**Pedestal rock breaker boom: product brief**

**Who needs it and why**
- Quarries and mines lose crushing time when oversize rock bridges the crusher's mouth.
- They need a fixed hydraulic arm beside the crusher, with its own rock hammer. One operator in sight of the rock breaks it or drags it clear.

**Working targets**
- Tool point reaches 6.5 m from the swing axis, 4.0 m with the tool upright, and 3.2 m below the base.
- Swing of at least 150 degrees.
- Sideways push of 4 kN at full reach, over the middle 120 degrees.
- 300 kg of rock carried on the tool at full stretch.
- 20 kN of thrust along the tool when it stands upright.
- At least 1,600 J a blow.
- The arm must not fall if one of its hoses bursts.
- The tool is changed with the hammer on the arm.
- The swing can be locked for transport.

**Size and mass**
- Base within 1,600 x 1,000 mm.
- At most 5,500 kg with the hammer.

**Site connections**
- Steel platform, M24 holding-down bolts.
- Separate 37 kW power unit: 100 L/min at 180 bar, relief at 210 bar, through two M27 x 2 connections.
- 24 V, 10 A control supply.

**Environment**
- Outdoors, in rock dust and rain, -20 to 80 °C at the parts.

**Volume and maker**
- 60 a year.
- Built by a steel fabricator with a machine shop. Its press brake cannot form deep U-sections, and there will be no dies or patterns for single parts.

The designer's answer:

**What the arm has to hold**

Three cases size the arm: 300 kg on the tool at full stretch, 20 kN back up the tool while it breaks, and the sideways push while it rakes. Raking is the awkward one, because it bends the boom sideways, twists it and pries at every pivot.

I settle on three links. The boom is 2,420 mm between pins, the dipper 1,633 mm, and the tool's point lies 2,989 mm from the wrist. Within the cylinders' strokes the point reaches about 7,200 mm from the swing axis, and about 4,470 mm with the tool upright. With the boom down and the dipper hanging, it gets about 3,690 mm below the base.

**Swinging without a turntable**

A slewing ring would give a full circle, but the job needs only 150 degrees, and the ring's teeth would take every shock from the rock. I use a swing post on king pins, turned by cylinders lying in the pedestal.

One cylinder of 110 mm bore and 56 mm rod is not enough. At 60 degrees from the middle its lever can fall to 84 mm; pulling at 180 bar it gives 7,040 mm² x 18 N/mm² x 0.084 m = 10.6 kN m, or 1.5 kN at 7.2 m. Two cylinders, one pushing as the other pulls, give 34.5 kN m there and 67 kN m in the middle. That is 4.8 and 9.3 kN at full reach.

Near the ends of the swing a rod crosses the swing axis, so one long king pin would be in its way. I use two short 100 mm pins with bush centres 395 mm apart, and the rods pass between them through a window in the pedestal's front. At relief the lift pushes with 422 kN, and its lever peaks at 497 mm with the boom 34 degrees up, so it holds up to 210 kN m about the foot pin. That pin stands 260 mm from the swing axis, so some 32 kN of arm and rock adds 8 kN m: 218 / 0.395 = 552 kN on each bush, or 67 MPa on the 82 mm of bronze that bears. Between its lugs the lower pin bends at about 177 MPa; its alloy steel, quenched and tempered, yields at about 650 MPa.

The shrinking levers also make the arm race. At 80 degrees the pair gives only 12.5 kN m, and the same 30 L/min would turn the post at about 41 degrees a second. A spear on each swing piston therefore closes off its cap near the end of travel, and the oil leaves through a small orifice beside a 320 bar relief valve. Rubber buffers stop the post at 85 degrees each way.

**Three cylinders for three joints**

A short lift cylinder near the foot, with a 250 mm lever, would need about 520 kN. I run the cylinder under the boom to its head instead. With the boom down its lever is 419 mm. I estimate the demand at full stretch at 311 kN. A 150 mm bore at 180 bar would give 318 kN, and friction in the pins and seals would eat that thin margin, so the lift has a 160 mm bore, which gives 362 kN. King pins, post and pedestal front are worked out for its 422 kN at relief.

The dipper cylinder has a 150 mm bore and a 100 mm rod. It raises by retracting, with 177 kN. Its lever is 500 mm at one end of travel and 475 mm at the other, so it gives 88 and 84 kN m. Hammer, rock and dipper need about 50 kN m stretched out level.

The tilt cylinder, 130 mm bore and 90 mm rod, goes straight to ears on the hammer's bracket. Direct action turns the hammer 111 degrees, so a linkage would only add pins. It gives 44 kN m retracted and 25 kN m extended, against about 24 kN m with the loaded hammer level.

**Plate boxes and bored pivots**

With the boom down, the dipper hanging and the tool upright, raking with the swing at relief puts 78 / 2.89 = 27 kN on the tool, about 4.6 m off the boom's axis. An open section would wind up under that 124 kN m. The boom is a closed box, 240 x 280 mm in 12 mm S355, and its shear is 124 kN m / (2 x 228 x 268 x 12 mm³) = 85 MPa. Curling the tool in raises the twist, so I still have to set how close in it may rake. The dipper is a similar box, 300 x 260 mm.

At 60 a year, cut and welded plate suits the shop. Welding pulls the pivots out of line, so the pin seats are line-bored afterwards, and the forks at foot, elbow, wrist and lower king pin are shimmed. The housing is made as two bent halves joined along the front, because one deep U would strike the brake's ram.

Foot, elbow and wrist have 100 mm pins in case-hardened bushes, since raking loads a bush on its edge; I estimate 160 MPa there. The arm cylinders' eyes are loaded more squarely and run on bronze. A bolt through a welded collar holds most pins. The foot pin has a flag, because a collar would strike the pedestal.

**The hammer in its box**

The power cell sits between polyurethane pads and buffers in the housing. Four M30 tie bolts clamp back head, body and front head. Oil lifts the piston against nitrogen, then a spool valve feeds its larger upper face. A 49 kg piston at 8.7 m/s carries ½ x 49 x 8.7² = 1,850 J. I expect it to need 112 bar cold and 147 bar at 80 °C, which leaves 33 bar of the 180 bar supply for losses in valves and lines, still to be calculated.

Body, piston, spool and bushes are case-hardened; the first three are also ground where they run. Two retainers hold the tool and draw out through a rear window, so the hammer stays on the arm for a tool change.

**Oil, grease and wiring**

A bought valve bank with five spools sits in the pedestal's open top. Hoses arch over the swing joint to steel tubes of 25 mm with a 19 mm bore; 100 L/min runs through one at 5.9 m/s. Each port of the three arm cylinders has a hose-burst valve. Grease hoses reach many of the pivots from two distributors. The operator steers by eye, so the arm carries no sensors and no wiring; the leads to the 24 V coils stay in the pedestal.

**Putting it up**

The pedestal is bolted down and the swing cylinders go in. The post slides in and is shimmed, and the lower king pin is let down through the upper bores. Boom, dipper and hammer follow with their cylinders, then tubes, hoses, flushing and bleeding.

The base has 22 M24 bolts. With the arm swung to the side, 218 kN m over rows 770 mm apart is 283 kN, on average 40 kN for each of seven bolts. The front ones take more; their share and the preload must be worked out before release.

**Check against the brief**

- Reach 6.5 m, 4.0 m upright, 3.2 m down: met, with 7.2, 4.47 and 3.69 m.
- Swing 150 degrees: met, 170.
- Side push 4 kN over 120 degrees: to be tested. I get 4.8 kN at the edges, or about 4.3 kN after friction in the king pins at a coefficient of 0.1, and the cylinders' own friction and the return oil's pressure still come off that. If they take over 0.3 kN, the swing cylinders need a larger bore.
- 300 kg at full stretch: to be tested. The lift gives 362 kN for the 311 kN needed, about 16% in hand, and friction and the return oil's pressure still come off that.
- 20 kN along the upright tool: met by calculation. At 4.47 m it asks 84 kN m of the lift joint; the lift's pull alone gives 99 kN m, and the arm's weight helps it.
- 1,600 J a blow: to be tested; 1,850 J expected.
- Burst hose: valves fitted on all three arm cylinders; to be tested.
- Tool change on the arm: met, through the 280 x 190 mm rear window.
- Transport lock: met, by a pin through deck and post.
- Base 1,600 x 1,000 mm: met, 1,382 x 856 mm.
- 5,500 kg: estimated at 4,870 kg from the drawn volumes, with hoses and oil to add; to be weighed.
- Platform bolts, oil and 24 V connections: met, with M24, two M27 x 2, and 5 x 1.2 = 6 A of the 10 A.
- -20 to 80 °C, dust and rain: to be tested, once the plate's impact grade for -20 °C is set.

The weak spots are my own trades. Swing torque fades toward the ends, so the last degrees are for parking. The window leaves 130 mm of front plate on each side, at an estimated 233 MPa with the lift at relief, and the post's worst corner may see 296 MPa. Such plate yields at about 335 MPa, so both need strain gauges on the first machine, and their welds a fatigue calculation before it is built. With 865 mm of stroke in the dipper cylinder, the curled hammer could touch the lift cylinder or the post. A knock there could break the cylinder that holds the arm up, and the arm could fall. The stroke is therefore 690 mm, which stops the dipper 25 degrees sooner. By the drawn geometry the fully curled tool clears the post by about 200 mm, and none of the reaches above is lost. With the boom right down the curled tool can still strike the base, and so far only the operator prevents that. It stays open until a shorter tilt stroke, or a valve tripped by the lowered boom, does.

design.py (build123d, millimetres) builds the pieces and their assembly, and ends with product, the parts list, where each made piece names the folder of its shop programs. Its other words: bodies: what moves as one, the first standing still; joins: how the copies of a body hold; joints: a tree, each at 0 in the pose drawn; stops: copies that meet at the end of a range; loops: pins that close a linkage; cables: drawn only; order: each copy with the way it comes from, and how far; show: about six seconds of the product at work; stands: false if it is held, hung or bolted down; mounted: what a wall, door or bench holds; digs: goes into the ground; yearly: how many are made in a year; spec: the ratings, loads, sizes and flows of such a product; drives: what moves each axis; tools: tool points with their payload. Part 1 of 4:

FILE: design.py
"""Pedestal rock breaker boom: swing post, lift boom, dipper, top bracket and boxed hydraulic hammer."""

import math
from collections import namedtuple
from functools import cache

from build123d import *


# Outlines run anticlockwise. (x, y) is a corner; (x, y, r) is a circle that the edge wraps, hollow if r is negative.
Drilling = namedtuple("Drilling", "at way d depth tap pitch tap_depth reamed", defaults=(0, 0, 0, False))
UP, DOWN, AHEAD, BACK, FAR, NEAR = (0, 0, 1), (0, 0, -1), (1, 0, 0), (-1, 0, 0), (0, 1, 0), (0, -1, 0)
SIDES = (-1, 1)  # near, far
PITCH = {6: 1, 10: 1.5, 12: 1.75, 16: 2}
DRILL_POINT = 118
POINT_SLOPE = 1 / math.tan(math.radians(DRILL_POINT / 2))

# ---- Pose
SWING_ANGLE, BOOM_ANGLE, DIPPER_ANGLE, HAMMER_ANGLE = -25, 64, -25, 14
SWING_RANGE = 170
PLATFORM = 294  # the site's steelwork holds the base flange this high above the rock that the tool stands on

# ---- Pins, bushes and fits
PIN, EYE_PIN, SWING_PIN = 100, 90, 60
PIN_PLAY, PRESS, SWING_PRESS, LEAD, PIN_PROUD = 0.1, 0.09, 0.08, 1, 2
BUSH_OVERSIZE = 0.15  # pressing closes half of it, which leaves 0.17 of play on the pin
BUSH_D, BUSH_L, KING_BUSH_L, EYE_BUSH_D, EYE_BUSH_L, SWING_BUSH_D = 120, 80, 90, 105, 58, 72
WASHER_D, WASHER_T, WASHER_SPIGOT, DUST_SEAL_T, KING_SEAL_T = 148, 3, 5, 9, 5
SHIM_T = 1  # each fork takes as many shims as leave it 0.5 to 1.5 of play after welding
BOSS_D, BOSS_L, BOSS_BORE, BOSS_SEAT, BOSS_HOLE, BOSS_BEVEL, SEAT_RELIEF = 170, 301, 106, 95, 170.4, 10, 6
FORK, EYE_FORK, SPACER_D = 155, 66, 150  # inner faces of the forks, from the middle
COLLAR_L, COLLAR_WALL, CROSS_Z, CROSS_BOLT, CROSS_BOLT_L, CROSS_HOLE = 50, 17, 30, 16, 160, 17  # bolt and socket stand clear of the collar's 8 mm fillet
FLAG_T, FLAG_SCREW, KING_FLAG, SWING_FLAG = 12, 16, (58, 78, 20), (33, 66, 30)  # radius at the pin, reach, radius at the screw
KING_SCREW, SPIGOT_STEP, END_CHAMFER = (-KING_FLAG[1], 0), 10, 2
NIPPLE, NIPPLE_H, GREASE_WAY = 10, 13, 6  # M10 x 1
WELD_LAND, WELD_ANGLE = 2, 30  # root face and bevel of each side of a butt weld
SLOT_PLAY = 1.5  # a side, where a flame-cut slot takes a plate: the jig sets the place, and the gap is the weld's root
SPOT_FACES, SPOT_DEPTH = {16: 28, 18: 30, 27: 40}, 1  # by thread: the sealing face of an ISO 9974-1 port

# ---- Pedestal: x toward the post, the swing axis at 0
BASE_T, BASE_FRONT, BASE_BACK, BASE_HALF = 40, -145, -1255, 428
BASE_OPENING = (-750, 700, 480)  # middle, length, width: rain and oil drain through it
ANCHOR, ANCHOR_HOLE, ANCHOR_L, ANCHOR_PITCH, ANCHOR_X, ANCHOR_Y = 24, 27, 120, 174, -178, 385
ANCHOR_WASHER = (25, 44, 4)
ANCHORS = [(ANCHOR_X - k * ANCHOR_PITCH, s * ANCHOR_Y) for k in range(7) for s in SIDES]
ANCHORS += [(x, y) for x in (ANCHOR_X, ANCHOR_X - 6 * ANCHOR_PITCH) for y in (-231, -77, 77, 231)]
FRONT_X, FRONT_T, BACK_X, WALL_Y, WALL_T = -212, 50, -1190, 335, 15
DECK_Z, LUG_T, DECK_BACK, WING_Y, RIM_Y = 785, 40, -455, 410, 240
BASE = [(BASE_BACK, -BASE_HALF), (BASE_FRONT, -BASE_HALF), (BASE_FRONT, -150), (15, 0, 112), (BASE_FRONT, 150), (BASE_FRONT, BASE_HALF), (BASE_BACK, BASE_HALF)]
DECK_EDGE = [(DECK_BACK, WALL_Y), (-440, 490, -150), (-285, WING_Y - 40, 40), (FRONT_X, WING_Y), (FRONT_X + 25, 130, -25)]
DECK = [(x, -y, *r) for x, y, *r in DECK_EDGE] + [(0, 0, 95)] + DECK_EDGE[::-1]
LUG_Z, LUG_ROOT, LUG_BACK, LUG_RELIEF = (217.5, 395.5, 635), 160, -355, 30  # each lug passes through the front, and spreads behind it to both side walls
LUG_EDGE = [(FRONT_X, LUG_ROOT), (FRONT_X - FRONT_T, LUG_ROOT), (FRONT_X - FRONT_T, WALL_Y - WALL_T), (LUG_BACK, WALL_Y - WALL_T)]
KING_LUG = [(x, -y) for x, y in LUG_EDGE[::-1]] + [(0, 0, 95)] + LUG_EDGE
THRUST_T, THRUST_FACE_D, THRUST_SKIM, RIB_LEDGE = 60, 200, 0.5, -85  # the lowest lug is faced from the line-boring bar; the rib steps down for its collar
NOSE_PLATE, NOSE_T = [(-290, -100), (0, 0, 88), (-290, 100)], 20
NOSE_RIB = [(FRONT_X, BASE_T), (100, BASE_T), (70, LUG_Z[0] - COLLAR_L), (RIB_LEDGE, LUG_Z[0] - COLLAR_L), (RIB_LEDGE, LUG_Z[0]), (FRONT_X, LUG_Z[0])]
RIB_T = 30
LOCK_X, LOCK_HOLE, LOCK_WELL, LOCK_CAP_D = -160, 40, 110, 86  # the transport lock's hole, under its cap
LOCK_PIN_L, LOCK_HEAD, LOCK_STOW = 140, (60, 30), (-1140, 42)  # its pin is stowed in the far rim
WINDOW_W, WINDOW_Z, WINDOW_END_R = 560, LUG_Z[1] + LUG_T, 95  # the swing rods and the post's ears pass here, between the two king lugs
BUFFERS, BUFFER_D, BUFFER_T, BUFFER_STUD = [(s * 300, 358) for s in SIDES], 160, 41, 16  # the swing's stops
SHELF_BACK, SHELF_EDGE = -830, -60
EARTH_AT, EARTH_PAD, EARTH_SCREW, EARTH_PITCH = (-970, 165), (80, 100, 15), 10, 40  # for the site's earthing strap
LIFTING_EYE, LIFTING_HOLE, LIFTING_T = [(-70, 0), (70, 0), (70, 12), (0, 50, 48), (-70, 12)], (0, 50, 52), 20
DECK_EYE = (-285, 362)
VALVE_AT, SECTION_W, SECTIONS, VALVE_END, VALVE_H, VALVE_D, PORT_Y = (-645, 90), 46, 7, 14, 85, 110, 28
VALVE_SCREW, VALVE_FEET = 10, [(x * 170, y * 72) for x in SIDES for y in SIDES]
SHELF_HOLES = [(VALVE_AT[0] + x, VALVE_AT[1] + y) for x, y in VALVE_FEET]
JUNCTION_Z, JUNCTION_SCREWS, JUNCTION_BOX, SOCKET_D = 715, 190, (160, 90, 70), 28
BOX_SCREW, JUNCTION_HOLES = 6, [(s * JUNCTION_SCREWS / 2, JUNCTION_Z) for s in SIDES]
BULKHEADS, GREASING_HOLE = [(-100, 300), (100, 300)], 40
DECK_GREASER, GREASER_SCREWS, GREASER_HALF = (-350, 130), 56, 22

# ---- Swing post: x along the arm
FOOT, LIFT_BASE = (260, 775), (575, 390)
POST_T, POST_BOTTOM, POST_BACK, TONGUE_FRONT = 35, 280, 150, 112
TONGUE_Z, TONGUE_T = (POST_BOTTOM, 680), (110, 100)  # the lower one alone sets the post's height; the upper has 5 of room above and below
POST_TOP = TONGUE_Z[1] + TONGUE_T[1]
POST_SIDE = [(0, POST_BOTTOM), (*LIFT_BASE, 105), (620, 625, -95), (400, 730, 70), (*FOOT, 115), (POST_BACK - 30, POST_TOP),
             (0, POST_TOP), (0, TONGUE_Z[1]), (POST_BACK, TONGUE_Z[1]), (POST_BACK, POST_BOTTOM + TONGUE_T[0]), (0, POST_BOTTOM + TONGUE_T[0])]
TONGUE = [(TONGUE_FRONT, -FORK), (TONGUE_FRONT, FORK), (0, FORK), (0, 0, 105), (0, -FORK)]
UPPER_TONGUE = [(TONGUE_FRONT, -FORK), (TONGUE_FRONT, FORK), (0, FORK), (LOCK_X, 0, 44), (0, -FORK)]
SWING_Z, SWING_EYE_W, EAR_T, EAR_GAP = 540, 64, 30, 66
SWING_EAR, SWING_ANCHOR = (68, 224), (-1110, 240)  # dead centre lies just beyond the buffers
SWING_EARS, SWING_ANCHORS = ([(x, s * y) for s in SIDES] for x, y in (SWING_EAR, SWING_ANCHOR))
EAR_SCREWS, ANCHOR_SCREWS = [(x + SWING_FLAG[1], y) for x, y in SWING_EARS], [(x, y - s * SWING_FLAG[1]) for s, (x, y) in zip(SIDES, SWING_ANCHORS)]
WEB_X, WEB_T, WEB_TOP, FLOOR_FRONT, FLOOR_DRAIN, FLOOR_DRAIN_X = 160, 20, 625, 440, 20, (136, 310)  # a drain on each side of the web
SLOPE_T, SLOPE_FOOT = 15, (FLOOR_FRONT, POST_BOTTOM + WEB_T)  # the post's front rises from the floor's edge, over the web, to the upper tongue
SLOPE_ANGLE = math.degrees(math.atan2(WEB_TOP - SLOPE_FOOT[1], FLOOR_FRONT - WEB_X - WEB_T))
SLOPE_L = (FLOOR_FRONT - TONGUE_FRONT) / math.cos(math.radians(SLOPE_ANGLE))
EAR_SLOT = (FORK - SLOT_PLAY, FORK + POST_T + SLOT_PLAY)
EAR_EDGE = [(WEB_X, EAR_SLOT[0]), (POST_BACK, EAR_SLOT[0]), (POST_BACK, EAR_SLOT[1]), (235, EAR_SLOT[1]), (175, 262), (*SWING_EAR, 58), (65, 110)]
EAR_PLATE = EAR_EDGE + [(x, -y, *r) for x, y, *r in EAR_EDGE[::-1]]
EAR_RELIEF = 6  # in the corners that take the post's sides
EAR_Z = (SWING_Z - EAR_GAP / 2 - EAR_T, SWING_Z + EAR_GAP / 2)
ANCHOR_SHELF_W = 125

# ---- Boom: x from the foot to the elbow, y toward its back
BOOM_L, BOOM_HALF, BOOM_TOP, BOOM_BOTTOM, BOOM_END, BOOM_TAPER = 2420, 120, 135, -145, 2260, 330
BOX_T, BEND_R, BACKING, BACKING_T, SNIPE = 12, 36, 20, 3, 24
LIFT_HEAD, DIPPER_BASE = (2005, -315), (500, 275)
BOOM_DIAPHRAGMS, BOOM_BACKING = (500, 1750), (380, 2200)
DOUBLER_T, CHEEK_T, STRIP_T = 30, 35, 15
FOOT_DOUBLER = [(0, 0, 118), (230, BOOM_BOTTOM), (740, BOOM_BOTTOM), (925, -15), (770, 125), (650, 135), (*DIPPER_BASE, 90)]
INNER_CHEEK = [(1400, -10), (1580, -178), (1830, -240, -62), (*LIFT_HEAD, 78), (BOOM_END, -215), (BOOM_END, BOOM_TOP), (1540, BOOM_TOP)]
OUTER_CHEEK, PLUG_WELD = [(*LIFT_HEAD, 78), (BOOM_L, 0, 115), (2105, 98)], (2152, -257, 36)
CHEEK_STRIP = [(1652, -17.5, 62.5), (2012, -80), (2068, 45)]
BOOM_EYE_X = 2170

# ---- Dipper: x along its box from the elbow, y toward its back
WRIST, TAIL, TILT_BASE = (1605, 300), (-572, 166), (-70, 574)
DIPPER_HALF, DIPPER_TOP, DIPPER_BOTTOM, DIPPER_BACK, DIPPER_TAPER = 150, 430, 170, -370, 1400
DIPPER_DIAPHRAGMS, DIPPER_BACKING = (-310, 20, 800), (-280, 1350)  # two stand under the ends of the tilt lugs
WRIST_RIM, WRIST_DOUBLER_T = 110, 20
WRIST_DOUBLER = [(WRIST[0] - 205, WRIST[1], 45), (WRIST[0] - 45, WRIST[1] - 86), (WRIST[0] - 45, WRIST[1] + 86)]  # inside the box
TAIL_T, LUG_THICK = 40, 45
TAIL_PLATE = [(*TAIL, 92), (-380, DIPPER_BOTTOM - 135, -135), (310, DIPPER_BOTTOM), (452, 300), (285, DIPPER_TOP), (-455, DIPPER_TOP)]
TAIL_STRIP = [(-268, 237, 52), (160, 237, 52)]
ELBOW_LUG = [(0, 0, 125), (270, DIPPER_BOTTOM), (-225, DIPPER_BOTTOM)]
TILT_LUG, TILT_LUG_HOLE = [(-335, DIPPER_TOP), (50, DIPPER_TOP), (50, 455), (*TILT_BASE, 92), (-335, 472)], (-232, 522, 38)
DIPPER_GREASER = (830, -60)
GUIDE_X, GUIDE_W, GUIDE_H, GUIDE_WALL, GUIDE_L = -318, 44, 30, 8, 20  # the loop that leads the grease hoses

# ---- Top bracket and hammer housing: y up the tool, the wrist at 0
EAR_PIN = (405, 238)
FLANGE_Z, FLANGE_T, FLANGE_BACK, FLANGE_FRONT, FLANGE_HALF = -180, 30, -88, 496, 270
FLANGE_BOLT, FLANGE_HOLE, FLANGE_BOLT_L = 24, 26, 100
FLANGE_BOLTS = [(-58 + 175 * k, s * 237) for k in range(4) for s in SIDES] + [(x, s * 79) for x in (-58, 467) for s in SIDES]
SEAT_Z, BRACKET_T = FLANGE_Z + FLANGE_T, 30
BRACKET_SIDE = [(-85, SEAT_Z), (480, SEAT_Z), (480, -46), (0, 0, 110), (-85, -90)]
BRACKET_DOUBLER = [(0, 0, 85), (178, -32, 42)]
CROSS_X, CROSS_TOP, RIB_X, RIB_TOP, PLATE_T = 155, 62, 385, (28, -22), 20
BRACKET_EAR = [(CROSS_X + PLATE_T, SEAT_Z), (425, SEAT_Z), (*EAR_PIN, 82), (CROSS_X + PLATE_T, 38)]  # welded to the flange and to the cross plate
SHELL_T, SHELL_R, SHELL_HALF, SHELL_FRONT, SHELL_BACK, NOSE_BACK = 15, 45, 150, 420, -60, 45
SHELL_TOP, SHELL_BOTTOM = FLANGE_Z - FLANGE_T, -1795
SHELL_EDGE = [(SHELL_BACK, SHELL_TOP), (SHELL_BACK + 90, -1030, 90), (NOSE_BACK - 60, -1200, -60), (NOSE_BACK, SHELL_BOTTOM)]
GAS_HOLE, SERVICE_SLOT, STOP_PIN_HOLE = (90, -475, 65), (50, -725, 135, 55), 40
REAR_LINE = [(85, SHELL_BOTTOM), (85, -1140), (0, -1030), (0, SHELL_TOP)]
HOSE_WINDOW, TOOL_WINDOW, WINDOW_R = (-590, 340, 190), (-1460, 280, 190), 30  # middle, length, width: for hoses and gas valve, and for retainers and grease
PAD_HOLDER_T, PAD_HOLDER_L, KEEPER_T, KEEPER_W, PAD_SHIM_T = 40, 155, 12, 15, 2
PLUG_LIP, PLUG_GRIP = (3, 2), 0.5  # of the rubber plugs in the service holes
BAND_H, BAND_BACK, BAND_CLAW = 230, -25, 60
WEAR_PLATE, WEAR_CORNER = (160, 250, 20), 30  # up the front, above the band
REAR_STRIP, GUSSET, GUSSET_X = (78, 720, 12), (75, 170), 222

# ---- Power cell: z up the tool from the front head's face
CELL_X, CELL_W, CELL_R, NOSE_BUFFER = 235, 230, 35, (230, 178, 30)
CELL_SWING = math.ceil(math.sqrt(2) * (CELL_W - 2 * CELL_R) + 2 * CELL_R)
CELL_Z = SHELL_BOTTOM + NOSE_BUFFER[2]
HEAD_L, BODY_L, BACK_HEAD_L, TOP_BUFFER_D = 630, 595, 280, 160
TIE, TIE_PITCH, TIE_HOLE, TIE_AT, TIE_L, TIE_THREAD = 30, 2, 33, 80, 995, 55
TIE_NUT, TIE_WASHER = (46, 26), (31, 56, 4)
POCKET_TOP, POCKET_H, POCKET_X, POCKET_R, NUT_FLOOR, STOP_PIN_L = 580, 44, 42, 10.5, 56, 200
TOOL_D, TOOL_L, TOOL_TOP, TOOL_FLOAT, TOOL_PLAY, FLAT_PLAY, POINT_L, POINT_W = 105, 1645, 430, 60, 0.3, 0.5, 150, 24
TOOL_CHAMFER, TOOL_WIPER_Z, BREATHER_Z, BREATHER_H = 8, -11, 530, 22
EYE_BOLTS, EYE_BOLT_Y = {"cell": (16, 30), "piston": (10, 20)}, 90  # thread and depth for DIN 580 eye bolts
RETAINER_Z, RETAINER_D, RETAINER_Y, RETAINER_L, STOP_PIN, STOP_PIN_X, PULLER, TOOL_GREASE_Z = 210, 40, 61.5, 149, 20, 85, 12, 410
LOWER_BUSH, UPPER_BUSH, THRUST_BORE, BUSH_FLANGE = (140, 160), (135, 320, 510), 92, (170, 20)
BUSH_PIN_Z, BUSH_PIN_BITE = (110, 350), 7  # a stop pin lies so deep in a groove round each tool bush
PILOT_D, PILOT_H, PAD_L, PAD_W, PAD_Z, HEAD_PAD_L, PAD_LEAD = 140, 8, 140, 140, (70, 1355), 60, (6, 6)
RAM_D, LAND_D, TAIL_D, RAM_PLAY, NOSE_D, NOSE_L, NOSE_CONE = 100, 110, 95, 0.08, 88, 72, 10
SHOULDER, CARRIER_Z, CARRIER_D, GAS_D, GAS_DEPTH, GAS_DRILL, CARRIER_SPIGOT = 150, 525, 160, 140, 235, 80, 22
RAM_NOSE, RAM_TOP, LANDS = -190, 625, ((150, 220), (320, 390))  # at rest on the shoulder, from the body's lower face
RAM_FILLET, LAND_GROOVES, LAND_GROOVE = 3, 5, (1.5, 1)  # round-bottomed balancing grooves on each land: radius and depth
CARRIER_PLAY, SPIGOT_PLAY, TAIL_ROOM = 0.03, 0.08, 0.06  # in its seat, in the back head, and over the tail's size: the lands guide the piston, and the tail runs clear
OIL_GROOVES = {"supply": (200, 30, 130), "pilot": (282, 14, 124), "return": (327, 18, 124), "upper": (507, 28, 130)}  # middle, width, diameter
DASHPOT_TAPER = 0.2  # on the radius, from the supply groove down to the shoulder
RAM_SEALS, CARRIER_SEALS = {"wiper": 32, "cup": 54, "step": 76, "drain": 100}, {"drain": 30, "step": 48, "gas": 72}
DRAIN_W, DRAIN_DEPTH, DRAIN_X, DRAIN_WAY, DRAIN_GALLERY, DRAIN_PLUG = 10, 5, 97, 6, 10, (16, 8)  # leak-off grooves, and their gallery to the return groove
GALLERY_STEP = 200  # from this depth on, a long gallery is drilled narrower
VALVE_FACE, FACE_STOCK = CELL_W / 2 + 1, 1  # the body's ground side stands proud of both heads
BOX_W, BOX_D, BOX_Z, BOX_L, SPOOL_X, MAIN_WAY, VENT_WAY, PILOT_WAY = 136, 95, 140, 525, 28, 25, 16, 12
SUPPLY_GALLERY, PILOT_GALLERY, INLET_Y, OUTLET_Y = (-66, 12), (-SPOOL_X, 32), 5, -19
BOX_SCREWS, BOX_SCREW_HOLE = [(y, z) for z in (205, 390, 575) for y in (-52, 52)], 13.5
SPOOL_D, STEM_D, WAIST_D, SPOOL_PLAY, SPOOL_STEP, STEM_FOOT, SPOOL_TRAVEL, PORT_RING_D = 32, 24, 16, 0.05, 312, 230, 38, 38
SPOOL_COLLAR, SPOOL_TIP, SPOOL_DASH = (28, 0.24, 0.08), (18, 0.5, 0.1), 14  # its dashpots: bore, play at the front and at the back; their depth
SPOOL_PLUG, PLUG_SPIGOT, PLUG_HEAD, PLUG_CORD_Z = (36, 18), 39, (42, 8), -29  # M36 x 2
SPOOL_LANDS, BALANCE, INLET_Z, OUTLET_Z, PILOT_Z = ((467, 494), (560, 578)), (1.5, 0.5), 546, 450, 620
FACE_RING, GAS_VALVE_AT, GAS_THREAD, PILOT_THREAD = (28, 2.5), (-50, 92), 18, 16

# ---- Cylinders: z from the base pin toward the rod
Section = namedtuple("Section", "bore wall rod collar_d collar_l flange screw screws piston bolt cap stop base_neck rod_neck seal")
BIG = Section(160, 15, 100, 220, 125, 35, 16, 12, 100, 30, 20, 55, 170, 125, 7.5)
HEAVY = Section(150, 15, 100, 210, 125, 35, 16, 12, 100, 30, 20, 55, 170, 125, 7.5)
LIGHT = Section(130, 15, 90, 180, 105, 30, 12, 12, 85, 30, 20, 55, 170, 125, 7.5)
SMALL = Section(110, 10, 56, 150, 95, 22, 10, 10, 60, 24, 82, 10, 80, 85, 5)
Ram = namedtuple("Ram", "section closed stroke tube_clock port_clock feed_end", defaults=(255,))
SOCKET, SOCKET_STEP, COLLAR_STEP, CAP_SPIGOT, RELIEF, ROD_RECESS, ROD_PLAY = 25, 2, 2, 10, 42, 20, 0.15
SEAL_W, WIPER_W, STEP_W, SEAL_PLAY, GUIDE_T, CORD, PISTON_GAP = 10, 7, 7, 0.8, 1.5, 5, 0.35
SEAL_LEAD, WIPER_OPEN = (2.5, 7), 3  # the cone on rod and barrel that spares the seals; how far the gland stands off the rod outside its wiper
EYE_R, EYE_W, EYE_NECK_W, SWING_EYE_R, SWING_NECK_W = 80, 130, 116, 55, 70
Neck = namedtuple("Neck", "shoulder d root spigot length")  # where an eye's turned neck begins, its diameter, the root of its weld, and its spigot
ROD_NECK, BASE_NECK, SWING_NECK = Neck(EYE_R + 2, 104, 64, 30, 12), Neck(125, 110, 70, 30, 12), Neck(SWING_EYE_R + 2, 60, 28, 16, 10)
SPEAR_D, SPEAR_L, SPEAR_PLAY, SPEAR_SEAL_Z, SPEAR_SEAL = 55, 51, 0.4, -42, (3.75, 3.2)  # the swing cylinders' cushions; depth and width of an ISO 7425-1 groove
CUSHION_FLOOR, CUSHION_LEAD, CUSHION_PORT_Z, CUSHION_VALVE, CUSHION_WAY, CUSHION_BAR = 28, (1.5, 4), 38, (16, 33), (42, 8), 320
PORT, PORT_HOLE, PORT_BOSS_D, PORT_BOSS_H, PORT_SPIGOT, BURST_VALVE_H, EXTENSION_H = 22, 28, 38, 15, 8, 24, 48  # M22 x 1.5
BLOCK, BLOCK_SOCKET, FEED_TUBE, STRAP_W, STRAP_T, STRAP_GAP = 44, 10, 20, 35, 2, 135

# ---- Lines
LINE_D, LINE_WALL, LINE_BEND, LINE_Y, LINE_SOCKET, BIG_PORT = 25, 3, 65, 200, 20, 27  # M27 x 2
BOOM_LINES = {"hammer": (129, 470, 2130), "tilt": (185, 540, 2150)}  # height, from, to
FAR_SPLAY = 45  # the far tubes' elbows lean out, past the dipper cylinder's collar
BOOM_CLAMPS, DIPPER_CLAMPS, CLAMP_W, CLAMP_BAR, CLAMP_SCREW = (595, 2030), (716, 1004), 25, 8, 10
SIDE_LINE_Z, SIDE_LINE_Y, COCK_X, COCK = 280, 190, 850, (110, 58)
INLET_X, INLET_DROP, OUTLET_X, OUTLET_ANGLE, OUTLET_RUN = 562, 115, 1055, 30, 85
HOSE, BIG_HOSE, GREASE_HOSE, COIL_LEAD, FERRULE_L = 22, 28, 9, 7, 45
BUNDLE_R, WRAP, WRAP_R, WRAP_PITCH = 16, 12, 37, 20  # the hoses of a bundle, and the spiral guard round them


def frame(x, z, angle=0):
    return Pos(x, 0, z) * Rot(0, -angle, 0)


def spot(place, x, y, z):
    return (place * Pos(x, y, z)).position


def toward(place, way):
    return spot(place, *way) - place.position


POST = Pos(0, 0, PLATFORM)
PEDESTAL = POST * Rot(0, 0, -SWING_ANGLE)
BOOM = POST * frame(*FOOT, BOOM_ANGLE)
DIPPER = BOOM * frame(BOOM_L, 0, DIPPER_ANGLE - BOOM_ANGLE)
HAMMER = DIPPER * frame(*WRIST, HAMMER_ANGLE - DIPPER_ANGLE)
CELL = HAMMER * Pos(CELL_X, 0, CELL_Z)
BODY = CELL * Pos(0, 0, HEAD_L)
VALVE_BOX = BODY * Pos(-VALVE_FACE, 0, 0)
VALVE_BANK = PEDESTAL * Pos(*VALVE_AT, DECK_Z + WALL_T)

LIFT_RAM = Ram(BIG, 1718, 692, 90, -90, 450)
DIPPER_RAM = Ram(HEAVY, 1550, 690, -112, 135)  # a longer stroke would let the curled hammer strike the post or the lift cylinder
TILT_RAM = Ram(LIGHT, 1350, 760, -72, 125)
SWING_RAM = Ram(SMALL, 899, 478, 90, 90)  # 7 to spare at each end, so that the buffers stop the swing


# ---- Sketches and features that many pieces share

def outline(nodes):
    """Straight edges drawn tight round a row of corners and circles."""
    nodes = [(Vector(*n[:2]), n[2] if len(n) > 2 else 0) for n in nodes]
    normal = lambda t: Vector(math.sin(t), -math.cos(t))
    ways = [math.atan2((b - a).Y, (b - a).X) + math.asin((r - s) / (b - a).length) for (a, r), (b, s) in zip(nodes, nodes[1:] + nodes[:1])]
    with BuildSketch(mode=Mode.PRIVATE) as sketch:
        with BuildLine():
            for k, (centre, r) in enumerate(nodes):
                ahead, s = nodes[(k + 1) % len(nodes)]
                leaves = centre + normal(ways[k]) * r
                if r:
                    TangentArc(centre + normal(ways[k - 1]) * r, leaves, tangent=normal(ways[k - 1] + math.pi / 2))
                Line(leaves, ahead + normal(ways[k]) * s)
        make_face()
    return sketch.sketch


def rectangle(x0, y0, x1, y1):
    return outline([(x0, y0), (x1, y0), (x1, y1), (x0, y1)])


def bends_of(line, t, r):
    """For a plate that lies left of this line: each bend's centre, its angle (+ to the left), and the length that it takes from the line on either side."""
    points, found = [Vector(*p) for p in line], []
    for a, b, c in zip(points, points[1:], points[2:]):
        u, v = (b - a).normalized(), (c - b).normalized()
        turn = math.atan2(u.cross(v).Z, u.dot(v))
        radius = r + t if turn > 0 else -r
        takes = radius * math.tan(turn / 2)
        found.append((b - u * takes + Vector(-u.Y, u.X) * radius, math.degrees(turn), takes))
    return found


def bent(line, t, r):
    """The edge of a plate, t thick on the left of this line, with bends of inside radius r."""
    def inner(end, u):
        return (end[0] - t * u.normalized().Y, end[1] + t * u.normalized().X)
    turns = bends_of(line, t, r)
    return outline([line[0], *((c.X, c.Y, r + t if a > 0 else -r) for c, a, _ in turns), line[-1],
                    inner(line[-1], Vector(*line[-1]) - Vector(*line[-2])), *((c.X, c.Y, -r if a > 0 else r + t) for c, a, _ in turns[::-1]),
                    inner(line[0], Vector(*line[1]) - Vector(*line[0]))])


def half_section(points):
    """The section of a round piece, from (radius, z) points."""
    return Face(Wire.make_polygon([(r, 0, z) for r, z in points]))


def sleeve(d, bore, length, outer=LEAD, inner=LEAD):
    """The section of a ring with its edges broken."""
    r, b = d / 2, bore / 2
    return half_section(list(dict.fromkeys([(b + inner, 0), (r - outer, 0), (r, outer), (r, length - outer), (r - outer, length), (b + inner, length), (b, length - inner), (b, inner)])))


def groove(z, width, face, bottom):
    return [(face, z - width / 2), (bottom, z - width / 2), (bottom, z + width / 2), (face, z + width / 2)]


def holes(d, *places):
    with Locations(*places):
        Hole(d / 2)


def pin_bores(d, t, *places):
    """Bores through a plate, with a lead-in at both mouths."""
    r = d / 2
    with Locations(*places):
        add(Solid.revolve(half_section([(0, 0), (r + LEAD, 0), (r, LEAD), (r, t - LEAD), (r + LEAD, t), (0, t)]), 360, Axis.Z), mode=Mode.SUBTRACT)


def tapped(at, way, size, depth, pitch=None, drilled=None):
    pitch = pitch or PITCH[size]
    return Drilling(at, way, round(size - pitch, 1), drilled or depth + 3 * pitch, size, pitch, depth)


def reamed(at, way, d, depth):
    return Drilling(at, way, d, depth, reamed=True)


def drill(drillings):
    """Drilled holes with their points; threads are plain, at the major diameter."""
    for h in drillings:
        r = h.d / 2
        mouth = [(h.tap / 2, 0), (h.tap / 2, h.tap_depth), (r, h.tap_depth)] if h.tap else [(r + LEAD, 0), (r, LEAD)] if h.reamed else [(r, 0)]
        points = list(dict.fromkeys([(0, 0), *mouth, (r, h.depth), (0, h.depth + r * POINT_SLOPE)]))
        with Locations(Plane(h.at, z_dir=h.way).location):
            add(Solid.revolve(half_section(points), 360, Axis.Z), mode=Mode.SUBTRACT)


def spot_faced(ports):
    """Tapped ports, each in the floor of its sealing face."""
    for h in ports:
        with Locations(Plane(h.at, z_dir=-Vector(h.way)).location):
            Cylinder(SPOT_FACES[h.tap] / 2, 3 * SPOT_DEPTH, align=(Align.CENTER, Align.CENTER, Align.MIN), mode=Mode.SUBTRACT)
    drill(ports)


def hexagon(flats, z0, z1):
    with BuildSketch(Plane.XY.offset(z0), mode=Mode.PRIVATE) as sketch:
        RegularPolygon(flats / 2, 6, major_radius=False)
    extrude(sketch.sketch, z1 - z0)


def round_bar(d, z0, z1, at=(0, 0), mode=Mode.ADD):
    with Locations((*at, (z0 + z1) / 2)):
        Cylinder(d / 2, z1 - z0, mode=mode)


def block(x0, x1, y0, y1, z0, z1, mode=Mode.ADD):
    with Locations((x0, y0, z0)):
        Box(x1 - x0, y1 - y0, z1 - z0, align=Align.MIN, mode=mode)


def flat(sketch, t):
    with BuildPart() as part:
        extrude(sketch, t, dir=UP)
    return part.part


def lug(nodes, t, d, *pins):
    """A plate with pin bores."""
    with BuildPart() as part:
        extrude(outline(nodes), t, dir=UP)
        pin_bores(d, t, *pins)
    return part.part


def ring(d, bore, length, outer=LEAD, inner=LEAD):
    with BuildPart() as part:
        revolve(sleeve(d, bore, length, outer, inner), Axis.Z)
    return part.part


# ---- Pedestal

@cache
def make_base_flange():
    with BuildPart() as part:
        extrude(outline(BASE), BASE_T, dir=UP)
        holes(ANCHOR_HOLE, *ANCHORS)
        with BuildSketch(), Locations((BASE_OPENING[0], 0)):
            RectangleRounded(*BASE_OPENING[1:], 60)
        extrude(amount=BASE_T, mode=Mode.SUBTRACT)
    return part.part


@cache
def make_pedestal_side():
    return flat(rectangle(BACK_X, BASE_T, FRONT_X - FRONT_T, DECK_Z), WALL_T)


BUFFER_HOLES = [tapped((y, z, FRONT_T), DOWN, BUFFER_STUD, 24) for y, z in BUFFERS]


@cache
def make_pedestal_front():
    """The two strips beside its window carry the king pins' sideways couple. The lugs are welded into its slots from both faces."""
    with BuildPart() as part:
        extrude(rectangle(-WING_Y, BASE_T, WING_Y, DECK_Z), FRONT_T, dir=UP)
        with BuildSketch():
            with Locations((0, (WINDOW_Z + LUG_Z[2]) / 2)):
                RectangleRounded(WINDOW_W, LUG_Z[2] - WINDOW_Z, WINDOW_END_R)
            for z, t in zip(LUG_Z, (THRUST_T, LUG_T, LUG_T)):
                with Locations((0, z + t / 2)):
                    Rectangle(2 * (LUG_ROOT + SLOT_PLAY), t + 2 * SLOT_PLAY)
        extrude(amount=FRONT_T, mode=Mode.SUBTRACT)
        drill(BUFFER_HOLES)
    return part.part


@cache
def make_pedestal_back():
    """Takes the supply's bulkheads and the control cable's socket, and lets a grease gun reach the swing cylinders' eyes"""
    with BuildPart() as part:
        extrude(rectangle(WALL_T - WALL_Y, BASE_T, WALL_Y - WALL_T, DECK_Z), WALL_T, dir=UP)
        holes(BIG_PORT, *BULKHEADS)
        holes(GREASING_HOLE, *[(y, SWING_Z) for _, y in SWING_ANCHORS])
        holes(SOCKET_D + 2, (0, JUNCTION_Z))
        holes(BOX_SCREW, *JUNCTION_HOLES)
    return part.part


GREASER_HOLES = [(s * GREASER_SCREWS / 2, 0) for s in SIDES]
DECK_HOLES = [tapped((DECK_GREASER[0] + x, DECK_GREASER[1] + y, LUG_T), DOWN, BOX_SCREW, 14) for x, y in GREASER_HOLES]


@cache
def make_deck():
    with BuildPart() as part:
        extrude(outline(DECK), LUG_T, dir=UP)
        pin_bores(PIN, LUG_T, (0, 0))
        holes(LOCK_HOLE, (LOCK_X, 0))
        drill(DECK_HOLES)
    return part.part


@cache
def make_nose_plate():
    with BuildPart() as part:
        extrude(outline(NOSE_PLATE), NOSE_T, dir=UP)
        pin_bores(PIN, NOSE_T, (0, 0))
        holes(LOCK_WELL, (LOCK_X, 0))
        holes(FLAG_SCREW, KING_SCREW)
    return part.part


def lug_blank(t):
    """Round reliefs blend its root into the arms behind the front."""
    extrude(outline(KING_LUG), t, dir=UP)
    holes(LUG_RELIEF, *[(FRONT_X - FRONT_T, s * (LUG_ROOT + LUG_RELIEF / 2)) for s in SIDES])


@cache
def make_king_lug():
    with BuildPart() as part:
        lug_blank(LUG_T)
        pin_bores(PIN, LUG_T, (0, 0))
    return part.part


@cache
def make_thrust_lug():
    """The lowest lug, which carries the arm's weight."""
    with BuildPart() as part:
        lug_blank(THRUST_T)
        pin_bores(PIN, THRUST_T, (0, 0))
        round_bar(THRUST_FACE_D, THRUST_T - THRUST_SKIM, THRUST_T, mode=Mode.SUBTRACT)
    return part.part


EARTH_HOLES = [(s * EARTH_PITCH / 2, 0) for s in SIDES]


@cache
def make_earth_pad():
    with BuildPart() as part:
        with BuildSketch():
            RectangleRounded(*EARTH_PAD[:2], 10)
        extrude(amount=EARTH_PAD[2])
        holes(EARTH_SCREW, *EARTH_HOLES)
    return part.part


@cache
def make_nose_rib():
    return flat(outline(NOSE_RIB), RIB_T)


@cache
def make_rim():
    with BuildPart() as part:
        extrude(rectangle(BACK_X, 0, DECK_BACK, WALL_Y - RIM_Y), WALL_T, dir=UP)
        holes(LOCK_HOLE, LOCK_STOW)
    return part.part


@cache
def make_valve_shelf():
    with BuildPart() as part:
        extrude(rectangle(SHELF_BACK, SHELF_EDGE, DECK_BACK, RIM_Y), WALL_T, dir=UP)
        holes(VALVE_SCREW, *SHELF_HOLES)
    return part.part


@cache
def make_anchor_shelf():
    with BuildPart() as part:
        extrude(rectangle(BACK_X + WALL_T, WALL_T - WALL_Y, BACK_X + WALL_T + ANCHOR_SHELF_W, WALL_Y - WALL_T), EAR_T, dir=UP)
        pin_bores(SWING_PIN, EAR_T, *SWING_ANCHORS)
        holes(FLAG_SCREW, *ANCHOR_SCREWS)
    return part.part


@cache
def make_lifting_eye():
    with BuildPart() as part:
        extrude(outline(LIFTING_EYE), LIFTING_T, dir=UP)
        holes(LIFTING_HOLE[2], LIFTING_HOLE[:2])
    return part.part


@cache
def make_lock_cap():
    """Fingers hook into the groove under its top."""
    head, stem = LOCK_CAP_D / 2, LOCK_HOLE / 2 - 0.5
    with BuildPart() as part:
        revolve(half_section([(0, -30), (stem - 2, -30), (stem, -28), (stem, 0), (head, 0), *groove(NOSE_T / 2 + 1, NOSE_T - 6, head, head - 14), (head, NOSE_T + 2), (head - 1, NOSE_T + 3), (0, NOSE_T + 3)]), Axis.Z)
    return part.part


@cache
def make_lock_pin():
    """In place of the cap, it drops through the deck and the upper tongue with the arm in the middle"""
    head, h, stem = LOCK_HEAD[0] / 2, LOCK_HEAD[1], LOCK_HOLE / 2 - 0.5
    with BuildPart() as part:
        revolve(half_section([(0, -LOCK_PIN_L), (stem - 4, -LOCK_PIN_L), (stem, 8 - LOCK_PIN_L), (stem, 0), (head, 0), *groove(h / 2, h - 14, head, stem), (head, h - 1), (head - 1, h), (0, h)]), Axis.Z)
    return part.part


# ---- Swing post

FOOT_SCREW = tapped((FOOT[0], FOOT[1] - KING_FLAG[1], 0), UP, FLAG_SCREW, 21)  # in its far face, for the foot pin's flag


@cache
def make_post_side():
    with BuildPart() as part:
        extrude(outline(POST_SIDE), POST_T, dir=UP)
        pin_bores(PIN, POST_T, FOOT)
        pin_bores(EYE_PIN, POST_T, LIFT_BASE)
        drill([FOOT_SCREW])
    return part.part


@cache
def make_lower_tongue():
    return lug(TONGUE, TONGUE_T[0], BUSH_D, (0, 0))


@cache
def make_upper_tongue():
    with BuildPart() as part:
        extrude(outline(UPPER_TONGUE), TONGUE_T[1], dir=UP)
        pin_bores(BUSH_D, TONGUE_T[1], (0, 0))
        holes(LOCK_HOLE, (LOCK_X, 0))
    return part.part


@cache
def make_swing_ear_plate():
    with BuildPart() as part:
        extrude(outline(EAR_PLATE), EAR_T, dir=UP)
        pin_bores(SWING_PIN, EAR_T, *SWING_EARS)
        holes(FLAG_SCREW, *EAR_SCREWS)
        holes(EAR_RELIEF, *[(POST_BACK, s * y) for s in SIDES for y in EAR_SLOT])
    return part.part


@cache
def make_post_web():
    return flat(rectangle(-FORK, POST_BOTTOM + WEB_T, FORK, WEB_TOP), WEB_T)


@cache
def make_post_floor():
    with BuildPart() as part:
        extrude(rectangle(TONGUE_FRONT, -FORK, FLOOR_FRONT, FORK), WEB_T, dir=UP)
        holes(FLOOR_DRAIN, *[(x, 0) for x in FLOOR_DRAIN_X])
    return part.part


@cache
def make_post_front():
    """It closes the post to a box, and takes the upper tongue's sideways load when the tool rakes."""
    return flat(rectangle(-SLOPE_L, -FORK, 0, FORK), SLOPE_T)


@cache
def make_post_spacer():
    return ring(SPACER_D, EYE_PIN, FORK - EYE_FORK)


# ---- Boom

def boom_skin(z):
    """The outer line of the boom's top or bottom plate, from the foot boss to the head."""
    reach = BOSS_D / 2 + BOX_T
    slope = math.atan2(abs(z), BOOM_TAPER) - math.asin(reach / math.hypot(z, BOOM_TAPER))
    start = (-reach * math.sin(slope), math.copysign(reach * math.cos(slope), z))
    return [start, (BOOM_TAPER, z), (BOOM_END, z)]


BOOM_TOP_LINE, BOOM_BOTTOM_LINE = boom_skin(BOOM_TOP)[::-1], boom_skin(BOOM_BOTTOM)
BOOM_INSIDE = (2 * (BOOM_HALF - BOX_T), BOOM_TOP - BOOM_BOTTOM - 2 * BOX_T)


@cache
def make_boom_side():
    with BuildPart() as part:
        extrude(outline(BOOM_BOTTOM_LINE + BOOM_TOP_LINE), BOX_T, dir=UP)
        with BuildSketch():
            Circle(BOSS_HOLE / 2)
        extrude(amount=BOX_T, mode=Mode.SUBTRACT)
    return part.part


@cache
def make_boom_top():
    return flat(bent(BOOM_TOP_LINE, BOX_T, BEND_R), BOOM_INSIDE[0])


@cache
def make_boom_bottom():
    return flat(bent(BOOM_BOTTOM_LINE, BOX_T, BEND_R), BOOM_INSIDE[0])


def diaphragm(w, h):
    """Its corners are notched for the backing angles."""
    with BuildPart() as part:
        with BuildSketch():
            Rectangle(w, h)
            with GridLocations(w, h, 2, 2):
                Circle(SNIPE, mode=Mode.SUBTRACT)
        extrude(amount=BOX_T)
    return part.part


@cache
def make_boom_diaphragm():
    return diaphragm(*BOOM_INSIDE)


@cache
def make_boom_end():
    """Welded all round, it keeps the rain out of the box."""
    return flat(Rectangle(*BOOM_INSIDE), BOX_T)


def backing(length):
    with BuildPart() as part:
        extrude(outline([(0, 0), (BACKING, 0), (BACKING, BACKING_T), (BACKING_T, BACKING_T), (BACKING_T, BACKING), (0, BACKING)]), length, dir=UP)
    return part.part


@cache
def make_boom_backing():
    return backing(BOOM_BACKING[1] - BOOM_BACKING[0])


BOSS_NIPPLE = tapped((BOSS_D / 2, 0, BOSS_L / 2), BACK, NIPPLE, 12, 1, drilled=40)


@cache
def make_pivot_boss():
    """A bush seat and a weld bevel at each end, and a room for grease between them."""
    r, seat = BOSS_D / 2, BUSH_D / 2
    half = [(BOSS_BORE / 2, BOSS_SEAT), (seat + 0.5, BOSS_SEAT), (seat + 0.5, BOSS_SEAT - SEAT_RELIEF), (seat, BOSS_SEAT - SEAT_RELIEF), (seat, LEAD), (seat + LEAD, 0), (r - BOSS_BEVEL, 0), (r, BOSS_BEVEL)]
    with BuildPart() as part:
        revolve(half_section(half + [(x, BOSS_L - z) for x, z in half[::-1]]), Axis.Z)
        drill([BOSS_NIPPLE])
    return part.part


@cache
def make_foot_doubler():
    with BuildPart() as part:
        extrude(outline(FOOT_DOUBLER), DOUBLER_T, dir=UP)
        holes(BOSS_HOLE, (0, 0))
        pin_bores(EYE_PIN, DOUBLER_T, DIPPER_BASE)
    return part.part


@cache
def make_inner_cheek():
    return lug(INNER_CHEEK, CHEEK_T, EYE_PIN, LIFT_HEAD)


@cache
def make_outer_cheek():
    with BuildPart() as part:
        extrude(outline(OUTER_CHEEK), CHEEK_T, dir=UP)
        pin_bores(EYE_PIN, CHEEK_T, LIFT_HEAD)
        pin_bores(PIN, CHEEK_T, (BOOM_L, 0))
        holes(PLUG_WELD[2], PLUG_WELD[:2])
    return part.part


@cache
def make_cheek_strip():
    return flat(outline(CHEEK_STRIP), STRIP_T)


@cache
def make_boom_spacer():
    return ring(SPACER_D, EYE_PIN, BOOM_HALF - EYE_FORK)


# ---- Dipper

WRIST_R = BOSS_D / 2 + BOX_T
NOSE_SLOPE = math.atan2(WRIST[1] - DIPPER_BOTTOM, WRIST[0] - DIPPER_TAPER) - math.asin(WRIST_R / math.hypot(WRIST[1] - DIPPER_BOTTOM, WRIST[0] - DIPPER_TAPER))
DIPPER_TOP_LINE = [(WRIST[0] + BOX_T / 2, DIPPER_TOP), (DIPPER_BACK, DIPPER_TOP), (DIPPER_BACK, DIPPER_BOTTOM)]
DIPPER_BOTTOM_LINE = [(DIPPER_BACK + BOX_T, DIPPER_BOTTOM), (DIPPER_TAPER, DIPPER_BOTTOM), (WRIST[0] + WRIST_R * math.sin(NOSE_SLOPE), WRIST[1] - WRIST_R * math.cos(NOSE_SLOPE))]
DIPPER_INSIDE = (2 * (DIPPER_HALF - BOX_T), DIPPER_TOP - DIPPER_BOTTOM - 2 * BOX_T)
DIPPER_SIDE = [(DIPPER_BACK, DIPPER_BOTTOM), (DIPPER_TAPER, DIPPER_BOTTOM), (*WRIST, WRIST_RIM), DIPPER_TOP_LINE[0],
               (DIPPER_BACK + BEND_R + BOX_T, DIPPER_TOP - BEND_R - BOX_T, BEND_R + BOX_T)]


@cache
def make_dipper_side():
    with BuildPart() as part:
        extrude(outline(DIPPER_SIDE), BOX_T, dir=UP)
        holes(BOSS_HOLE, WRIST)
    return part.part


DIPPER_TOP_HOLES = [tapped((DIPPER_GREASER[0] + x, DIPPER_TOP, DIPPER_INSIDE[0] / 2 - DIPPER_GREASER[1]), NEAR, BOX_SCREW, BOX_T + 2) for x, _ in GREASER_HOLES]


@cache
def make_dipper_top():
    with BuildPart() as part:
        extrude(bent(DIPPER_TOP_LINE, BOX_T, BEND_R), DIPPER_INSIDE[0], dir=UP)
        drill(DIPPER_TOP_HOLES)
    return part.part


@cache
def make_dipper_bottom():
    return flat(bent(DIPPER_BOTTOM_LINE, BOX_T, BEND_R), DIPPER_INSIDE[0])


@cache
def make_dipper_end():
    return flat(rectangle(-DIPPER_INSIDE[0] / 2, WRIST[1] + BOSS_D / 2, DIPPER_INSIDE[0] / 2, DIPPER_TOP - BOX_T), BOX_T)


@cache
def make_dipper_diaphragm():
    return diaphragm(*DIPPER_INSIDE)


@cache
def make_dipper_backing():
    return backing(DIPPER_BACKING[1] - DIPPER_BACKING[0])


@cache
def make_wrist_doubler():
    return flat(outline(WRIST_DOUBLER) - Pos(*WRIST) * Circle(BOSS_HOLE / 2), WRIST_DOUBLER_T)


@cache
def make_hose_guide():
    def arch(half, top):
        return outline([(-half, 0), (half, 0), (half - 6, top - 6, 6), (6 - half, top - 6, 6)])
    return flat(arch(GUIDE_W / 2, GUIDE_H) - arch(GUIDE_W / 2 - GUIDE_WALL, GUIDE_H - GUIDE_WALL), GUIDE_L)


@cache
def make_elbow_lug():
    with BuildPart() as part:
        extrude(outline(ELBOW_LUG), CHEEK_T, dir=UP)
        holes(BOSS_HOLE, (0, 0))
    return part.part


@cache
def make_tail_plate():
    return lug(TAIL_PLATE, TAIL_T, EYE_PIN, TAIL)


@cache
def make_tail_strip():
    return flat(outline(TAIL_STRIP), STRIP_T)


@cache
def make_tail_spacer():
    return ring(SPACER_D, EYE_PIN, DIPPER_HALF - EYE_FORK)

@cache
def make_tilt_lug():
    with BuildPart() as part:
        extrude(outline(TILT_LUG), LUG_THICK, dir=UP)
        pin_bores(EYE_PIN, LUG_THICK, TILT_BASE)
        holes(TILT_LUG_HOLE[2], TILT_LUG_HOLE[:2])
    return part.part


# ---- Top bracket

def flange_blank():
    extrude(outline([(FLANGE_BACK + 10, 10 - FLANGE_HALF, 10), (FLANGE_FRONT - 10, 10 - FLANGE_HALF, 10), (FLANGE_FRONT - 10, FLANGE_HALF - 10, 10), (FLANGE_BACK + 10, FLANGE_HALF - 10, 10)]), FLANGE_T, dir=UP)
    holes(FLANGE_HOLE, *FLANGE_BOLTS)


@cache
def make_bracket_flange():
    with BuildPart() as part:
        flange_blank()
    return part.part


@cache
def make_bracket_side():
    return lug(BRACKET_SIDE, BRACKET_T, PIN, (0, 0))


@cache
def make_bracket_doubler():
    return lug(BRACKET_DOUBLER, BRACKET_T, PIN, (0, 0))


@cache
def make_bracket_ear():
    return lug(BRACKET_EAR, LUG_THICK, EYE_PIN, EAR_PIN)


@cache
def make_cross_plate():
    return flat(rectangle(-FORK, SEAT_Z, FORK, CROSS_TOP), PLATE_T)


@cache
def make_ear_rib():
    w = FORK - EYE_FORK - LUG_THICK
    return flat(outline([(0, SEAT_Z), (w, SEAT_Z), (w, RIB_TOP[1]), (0, RIB_TOP[0])]), PLATE_T)


# ---- Hammer housing

SHELL_IN, CORNER_X = SHELL_HALF - SHELL_T, SHELL_FRONT - SHELL_T - SHELL_R
CORNER_Y = SHELL_IN - SHELL_R
STOP_PIN_HOLES = [(CELL_X + s * STOP_PIN_X, CELL_Z + RETAINER_Z, STOP_PIN_HOLE) for s in SIDES]
BREATHER_WINDOW = (CELL_Z + BREATHER_Z, 70, 70)
SHELL_LINE = [(CORNER_X - 1, -SHELL_HALF), (SHELL_FRONT, -SHELL_HALF), (SHELL_FRONT, 0)]
BAND_LINE = [(BAND_BACK + BAND_CLAW, -SHELL_HALF - SHELL_T), (SHELL_FRONT + SHELL_T, -SHELL_HALF - SHELL_T), (SHELL_FRONT + SHELL_T, 0)]
BAND_EDGE = [(BAND_BACK + BAND_CLAW, BAND_H / 2), (BAND_BACK + 40, BAND_H / 2 - 75, 40), (BAND_BACK + 40, 75 - BAND_H / 2, 40), (BAND_BACK + BAND_CLAW, -BAND_H / 2)]


def shell_face(front, round_holes):
    """The housing's side as far forward as front, with its service holes."""
    with BuildSketch(mode=Mode.PRIVATE) as sketch:
        add(outline(SHELL_EDGE + [(front, SHELL_BOTTOM), (front, SHELL_TOP)]))
        for x, z, d in round_holes:
            with Locations((x, z)):
                Circle(d / 2, mode=Mode.SUBTRACT)
        with Locations(SERVICE_SLOT[:2]):
            SlotOverall(*SERVICE_SLOT[2:], rotation=90, mode=Mode.SUBTRACT)
    return sketch.sketch


@cache
def make_right_shell():
    """The housing is two halves, welded along its front: one deep U would strike the brake's ram"""
    with BuildPart() as part:
        extrude(Plane.XZ.offset(SHELL_IN) * shell_face(SHELL_LINE[0][0], [GAS_HOLE, *STOP_PIN_HOLES]), SHELL_T, dir=NEAR)
        extrude(Pos(0, 0, SHELL_BOTTOM) * bent(SHELL_LINE, SHELL_T, SHELL_R), SHELL_TOP - SHELL_BOTTOM, dir=UP)
    return part.part


@cache
def make_left_shell():
    with BuildPart() as part:
        mirror(make_right_shell(), Plane.XZ)
    return part.part


@cache
def make_nose_band():
    with BuildPart() as part:
        extrude(Plane.XZ.offset(SHELL_HALF) * outline(BAND_EDGE), SHELL_T, dir=NEAR)
        extrude(Pos(0, 0, -BAND_H / 2) * bent(BAND_LINE, SHELL_T, SHELL_R + SHELL_T), BAND_H, dir=UP)
    return part.part


@cache
def make_wear_plate():
    (w, h, t), r = WEAR_PLATE, WEAR_CORNER
    return flat(outline([(-w / 2, 0), (w / 2, 0), (w / 2 - r, h - r, r), (r - w / 2, h - r, r)]), t)


def rounded_front(back, half, r):
    return outline([(back, -half), (CORNER_X, -CORNER_Y, r), (CORNER_X, CORNER_Y, r), (back, half)])


@cache
def make_housing_flange():
    with BuildPart() as part:
        flange_blank()
        extrude(rounded_front(REAR_LINE[-1][0], SHELL_IN, SHELL_R), FLANGE_T, dir=UP, mode=Mode.SUBTRACT)
    return part.part


@cache
def make_nose_floor():
    with BuildPart() as part:
        extrude(rounded_front(NOSE_BACK, SHELL_HALF, SHELL_R + SHELL_T), FLANGE_T, dir=UP)
        holes(TOOL_D + 30, (CELL_X, 0))
    return part.part


@cache
def make_rear_plate():
    with BuildPart() as part:
        extrude(bent(REAR_LINE, SHELL_T, SHELL_R), 2 * SHELL_IN, dir=UP)
        with BuildSketch(Plane.YZ):
            for z, *size in (HOSE_WINDOW, BREATHER_WINDOW, TOOL_WINDOW):
                with Locations((z, SHELL_IN)):
                    RectangleRounded(*size, WINDOW_R)
        extrude(amount=REAR_LINE[0][0], both=True, mode=Mode.SUBTRACT)
    return part.part


@cache
def make_rear_strip():
    w, length, t = REAR_STRIP
    return flat(outline([(0, 0), (0, -length), (w - 30, 30 - length, 30), (w, 0)]), t)


@cache
def make_flange_gusset():
    w, h = GUSSET
    return flat(outline([(0, 0), (0, -h), (10, -h), (w, -10), (w, 0)]), SHELL_T)


SIDE_PAD_T, FRONT_PAD_T, REAR_PAD_T = SHELL_IN - CELL_W / 2, SHELL_FRONT - SHELL_T - CELL_X - CELL_W / 2, CELL_X - CELL_W / 2 - REAR_LINE[0][0]
TOP_BUFFER_H = FLANGE_Z - CELL_Z - HEAD_L - BODY_L - BACK_HEAD_L
PAD_PLAY, PAD_GRIP, BUFFER_SQUEEZE = 0.5, 0.5, 5  # the housing is gauged after welding, and each pad is shimmed to this play


def pad_section(room, length):
    """Its face has a lead-in above and below."""
    t, (rise, ramp) = room - PAD_PLAY, PAD_LEAD
    return [(0, -length / 2), (t - rise, -length / 2), (t, ramp - length / 2), (t, length / 2 - ramp), (t - rise, length / 2), (0, length / 2)]


def pad(room, length=PAD_L):
    with BuildPart() as part:
        extrude(Plane.YZ * outline(pad_section(room, length)), PAD_W / 2, both=True)
    return part.part


def keeper(length):
    """A welded frame that its pad is pushed into; the power cell then shuts the pad in."""
    return flat(Rectangle(PAD_W + 2 * KEEPER_W, length + 2 * KEEPER_W) - Rectangle(PAD_W - PAD_GRIP, length - PAD_GRIP), KEEPER_T)


@cache
def make_pad_keeper():
    return keeper(PAD_L)


@cache
def make_head_keeper():
    return keeper(HEAD_PAD_L)


@cache
def make_pad_shim():
    return flat(RectangleRounded(PAD_W - 2, PAD_L - 2, 5), PAD_SHIM_T)


@cache
def make_pad_holder():
    """Hangs from the bracket's flange, and backs the power cell's head when the tool rakes."""
    return flat(rectangle(-PAD_W / 2 - KEEPER_W - 10, -PAD_HOLDER_L, PAD_W / 2 + KEEPER_W + 10, 0), PAD_HOLDER_T)


@cache
def make_side_pad():
    return pad(SIDE_PAD_T - PAD_SHIM_T)


@cache
def make_front_pad():
    return pad(FRONT_PAD_T - PAD_SHIM_T)


@cache
def make_rear_pad():
    return pad(REAR_PAD_T - PAD_SHIM_T)


@cache
def make_head_pad():
    return pad(REAR_PAD_T, HEAD_PAD_L)


@cache
def make_nose_buffer():
    return ring(*NOSE_BUFFER, 0, 0)


@cache
def make_top_buffer():
    """Glued under the bracket, it comes down between the four tie nuts. It is drawn longer than its room: the bracket's bolts squeeze it."""
    with BuildPart() as part:
        round_bar(TOP_BUFFER_D, 0, TOP_BUFFER_H + BUFFER_SQUEEZE)
    return part.part


# ---- Power cell
# Supply always lifts the lower land against nitrogen, charged to 14 bar cold. 125 up, it uncovers the pilot groove, and the spool feeds the larger upper face.
# 75 of stroke then give the 49 kg piston 8.7 m/s: 1,850 J, 460 times a minute on 100 L/min. That takes 112 bar cold, and 147 at 80 C against 15 in the return.
# A blow that meets no tool runs on into the tapered dashpot under the supply groove, which stops it within 35.
# The strike chamber takes in and blows off 0.6 L a stroke through the front head's breather; a wiper keeps dust out of the tool's bushes.

TIES = [(x * TIE_AT, y * TIE_AT) for x in SIDES for y in SIDES]
SUPPLY_Z, PILOT_PORT_Z, RETURN_Z, UPPER_Z = (OIL_GROOVES[k][0] for k in ("supply", "pilot", "return", "upper"))
OIL_PORTS = [(INLET_Y, SUPPLY_Z, MAIN_WAY), (PILOT_GALLERY[1], PILOT_PORT_Z, PILOT_WAY), (0, RETURN_Z, VENT_WAY), (0, UPPER_Z, MAIN_WAY)]
TOOL_NIPPLE = tapped((-CELL_W / 2, 0, TOOL_GREASE_Z), AHEAD, NIPPLE, 12, 1, drilled=50)
LOWER_SEAT, UPPER_SEAT, STRIKE_R = LOWER_BUSH[0] / 2, UPPER_BUSH[0] / 2, RAM_D / 2 + WIPER_OPEN
BUSH_PINS = [(seat + STOP_PIN / 2 - BUSH_PIN_BITE, z) for seat, z in zip((LOWER_SEAT, UPPER_SEAT), BUSH_PIN_Z)]
BUSH_PIN_HOLES = [reamed((x, -CELL_W / 2, z), FAR, STOP_PIN, CELL_W + 2) for x, z in BUSH_PINS]
HEAD_BORE = [(LOWER_SEAT + 2, 0), (LOWER_SEAT, 2), (LOWER_SEAT, LOWER_BUSH[1] + 5), (UPPER_SEAT + 1, LOWER_BUSH[1] + 10), (UPPER_SEAT + 1, UPPER_BUSH[1] - 10),
             (UPPER_SEAT, UPPER_BUSH[1] - 5), (UPPER_SEAT, UPPER_BUSH[2]), (STRIKE_R, UPPER_BUSH[2]), (STRIKE_R, HEAD_L - PILOT_H - 2), (PILOT_D / 2, HEAD_L - PILOT_H - 2),
             (PILOT_D / 2, HEAD_L - LEAD), (PILOT_D / 2 + LEAD, HEAD_L)]
GAS_BORE = [(GAS_D / 2 + 2, 0), (GAS_D / 2, 4), (GAS_D / 2, GAS_DEPTH), (GAS_DRILL / 2, GAS_DEPTH)]
POCKETS = {"nut": (POCKET_TOP - POCKET_H / 2, NUT_FLOOR), "pin": (RETAINER_Z, STOP_PIN_L / 2)}  # middle and floor, for the tie nuts and the stop pins' ends
FRONT_HEAD_HOLES = [
    TOOL_NIPPLE,
    *[Drilling((x, y, HEAD_L), DOWN, TIE_HOLE, HEAD_L - POCKET_TOP + 2) for x, y in TIES],
    *[Drilling((-CELL_W / 2, s * RETAINER_Y, RETAINER_Z), AHEAD, RETAINER_D + 0.5, CELL_W) for s in SIDES],
    *[reamed((s * STOP_PIN_X, -STOP_PIN_L / 2, RETAINER_Z), FAR, STOP_PIN, STOP_PIN_L + 2) for s in SIDES]]
BREATHER_PORT = tapped((SPOT_DEPTH - CELL_W / 2, 0, BREATHER_Z), AHEAD, BIG_PORT, 17, 2, drilled=CELL_W / 2 - STRIKE_R + 2)
DRAIN_TAPS = [((CELL_W / 2, 0, z), r) for z, r in ((RAM_SEALS["drain"], RAM_D / 2), (RETURN_Z, LAND_D / 2), (CARRIER_Z + CARRIER_SEALS["drain"], CARRIER_D / 2))]
DRAIN_MOUTHS = [((DRAIN_X, 0, 0), UP, GALLERY_STEP), ((DRAIN_X, 0, BODY_L), DOWN, GALLERY_STEP), *[(at, BACK, CELL_W / 2 - DRAIN_X) for at, _ in DRAIN_TAPS]]
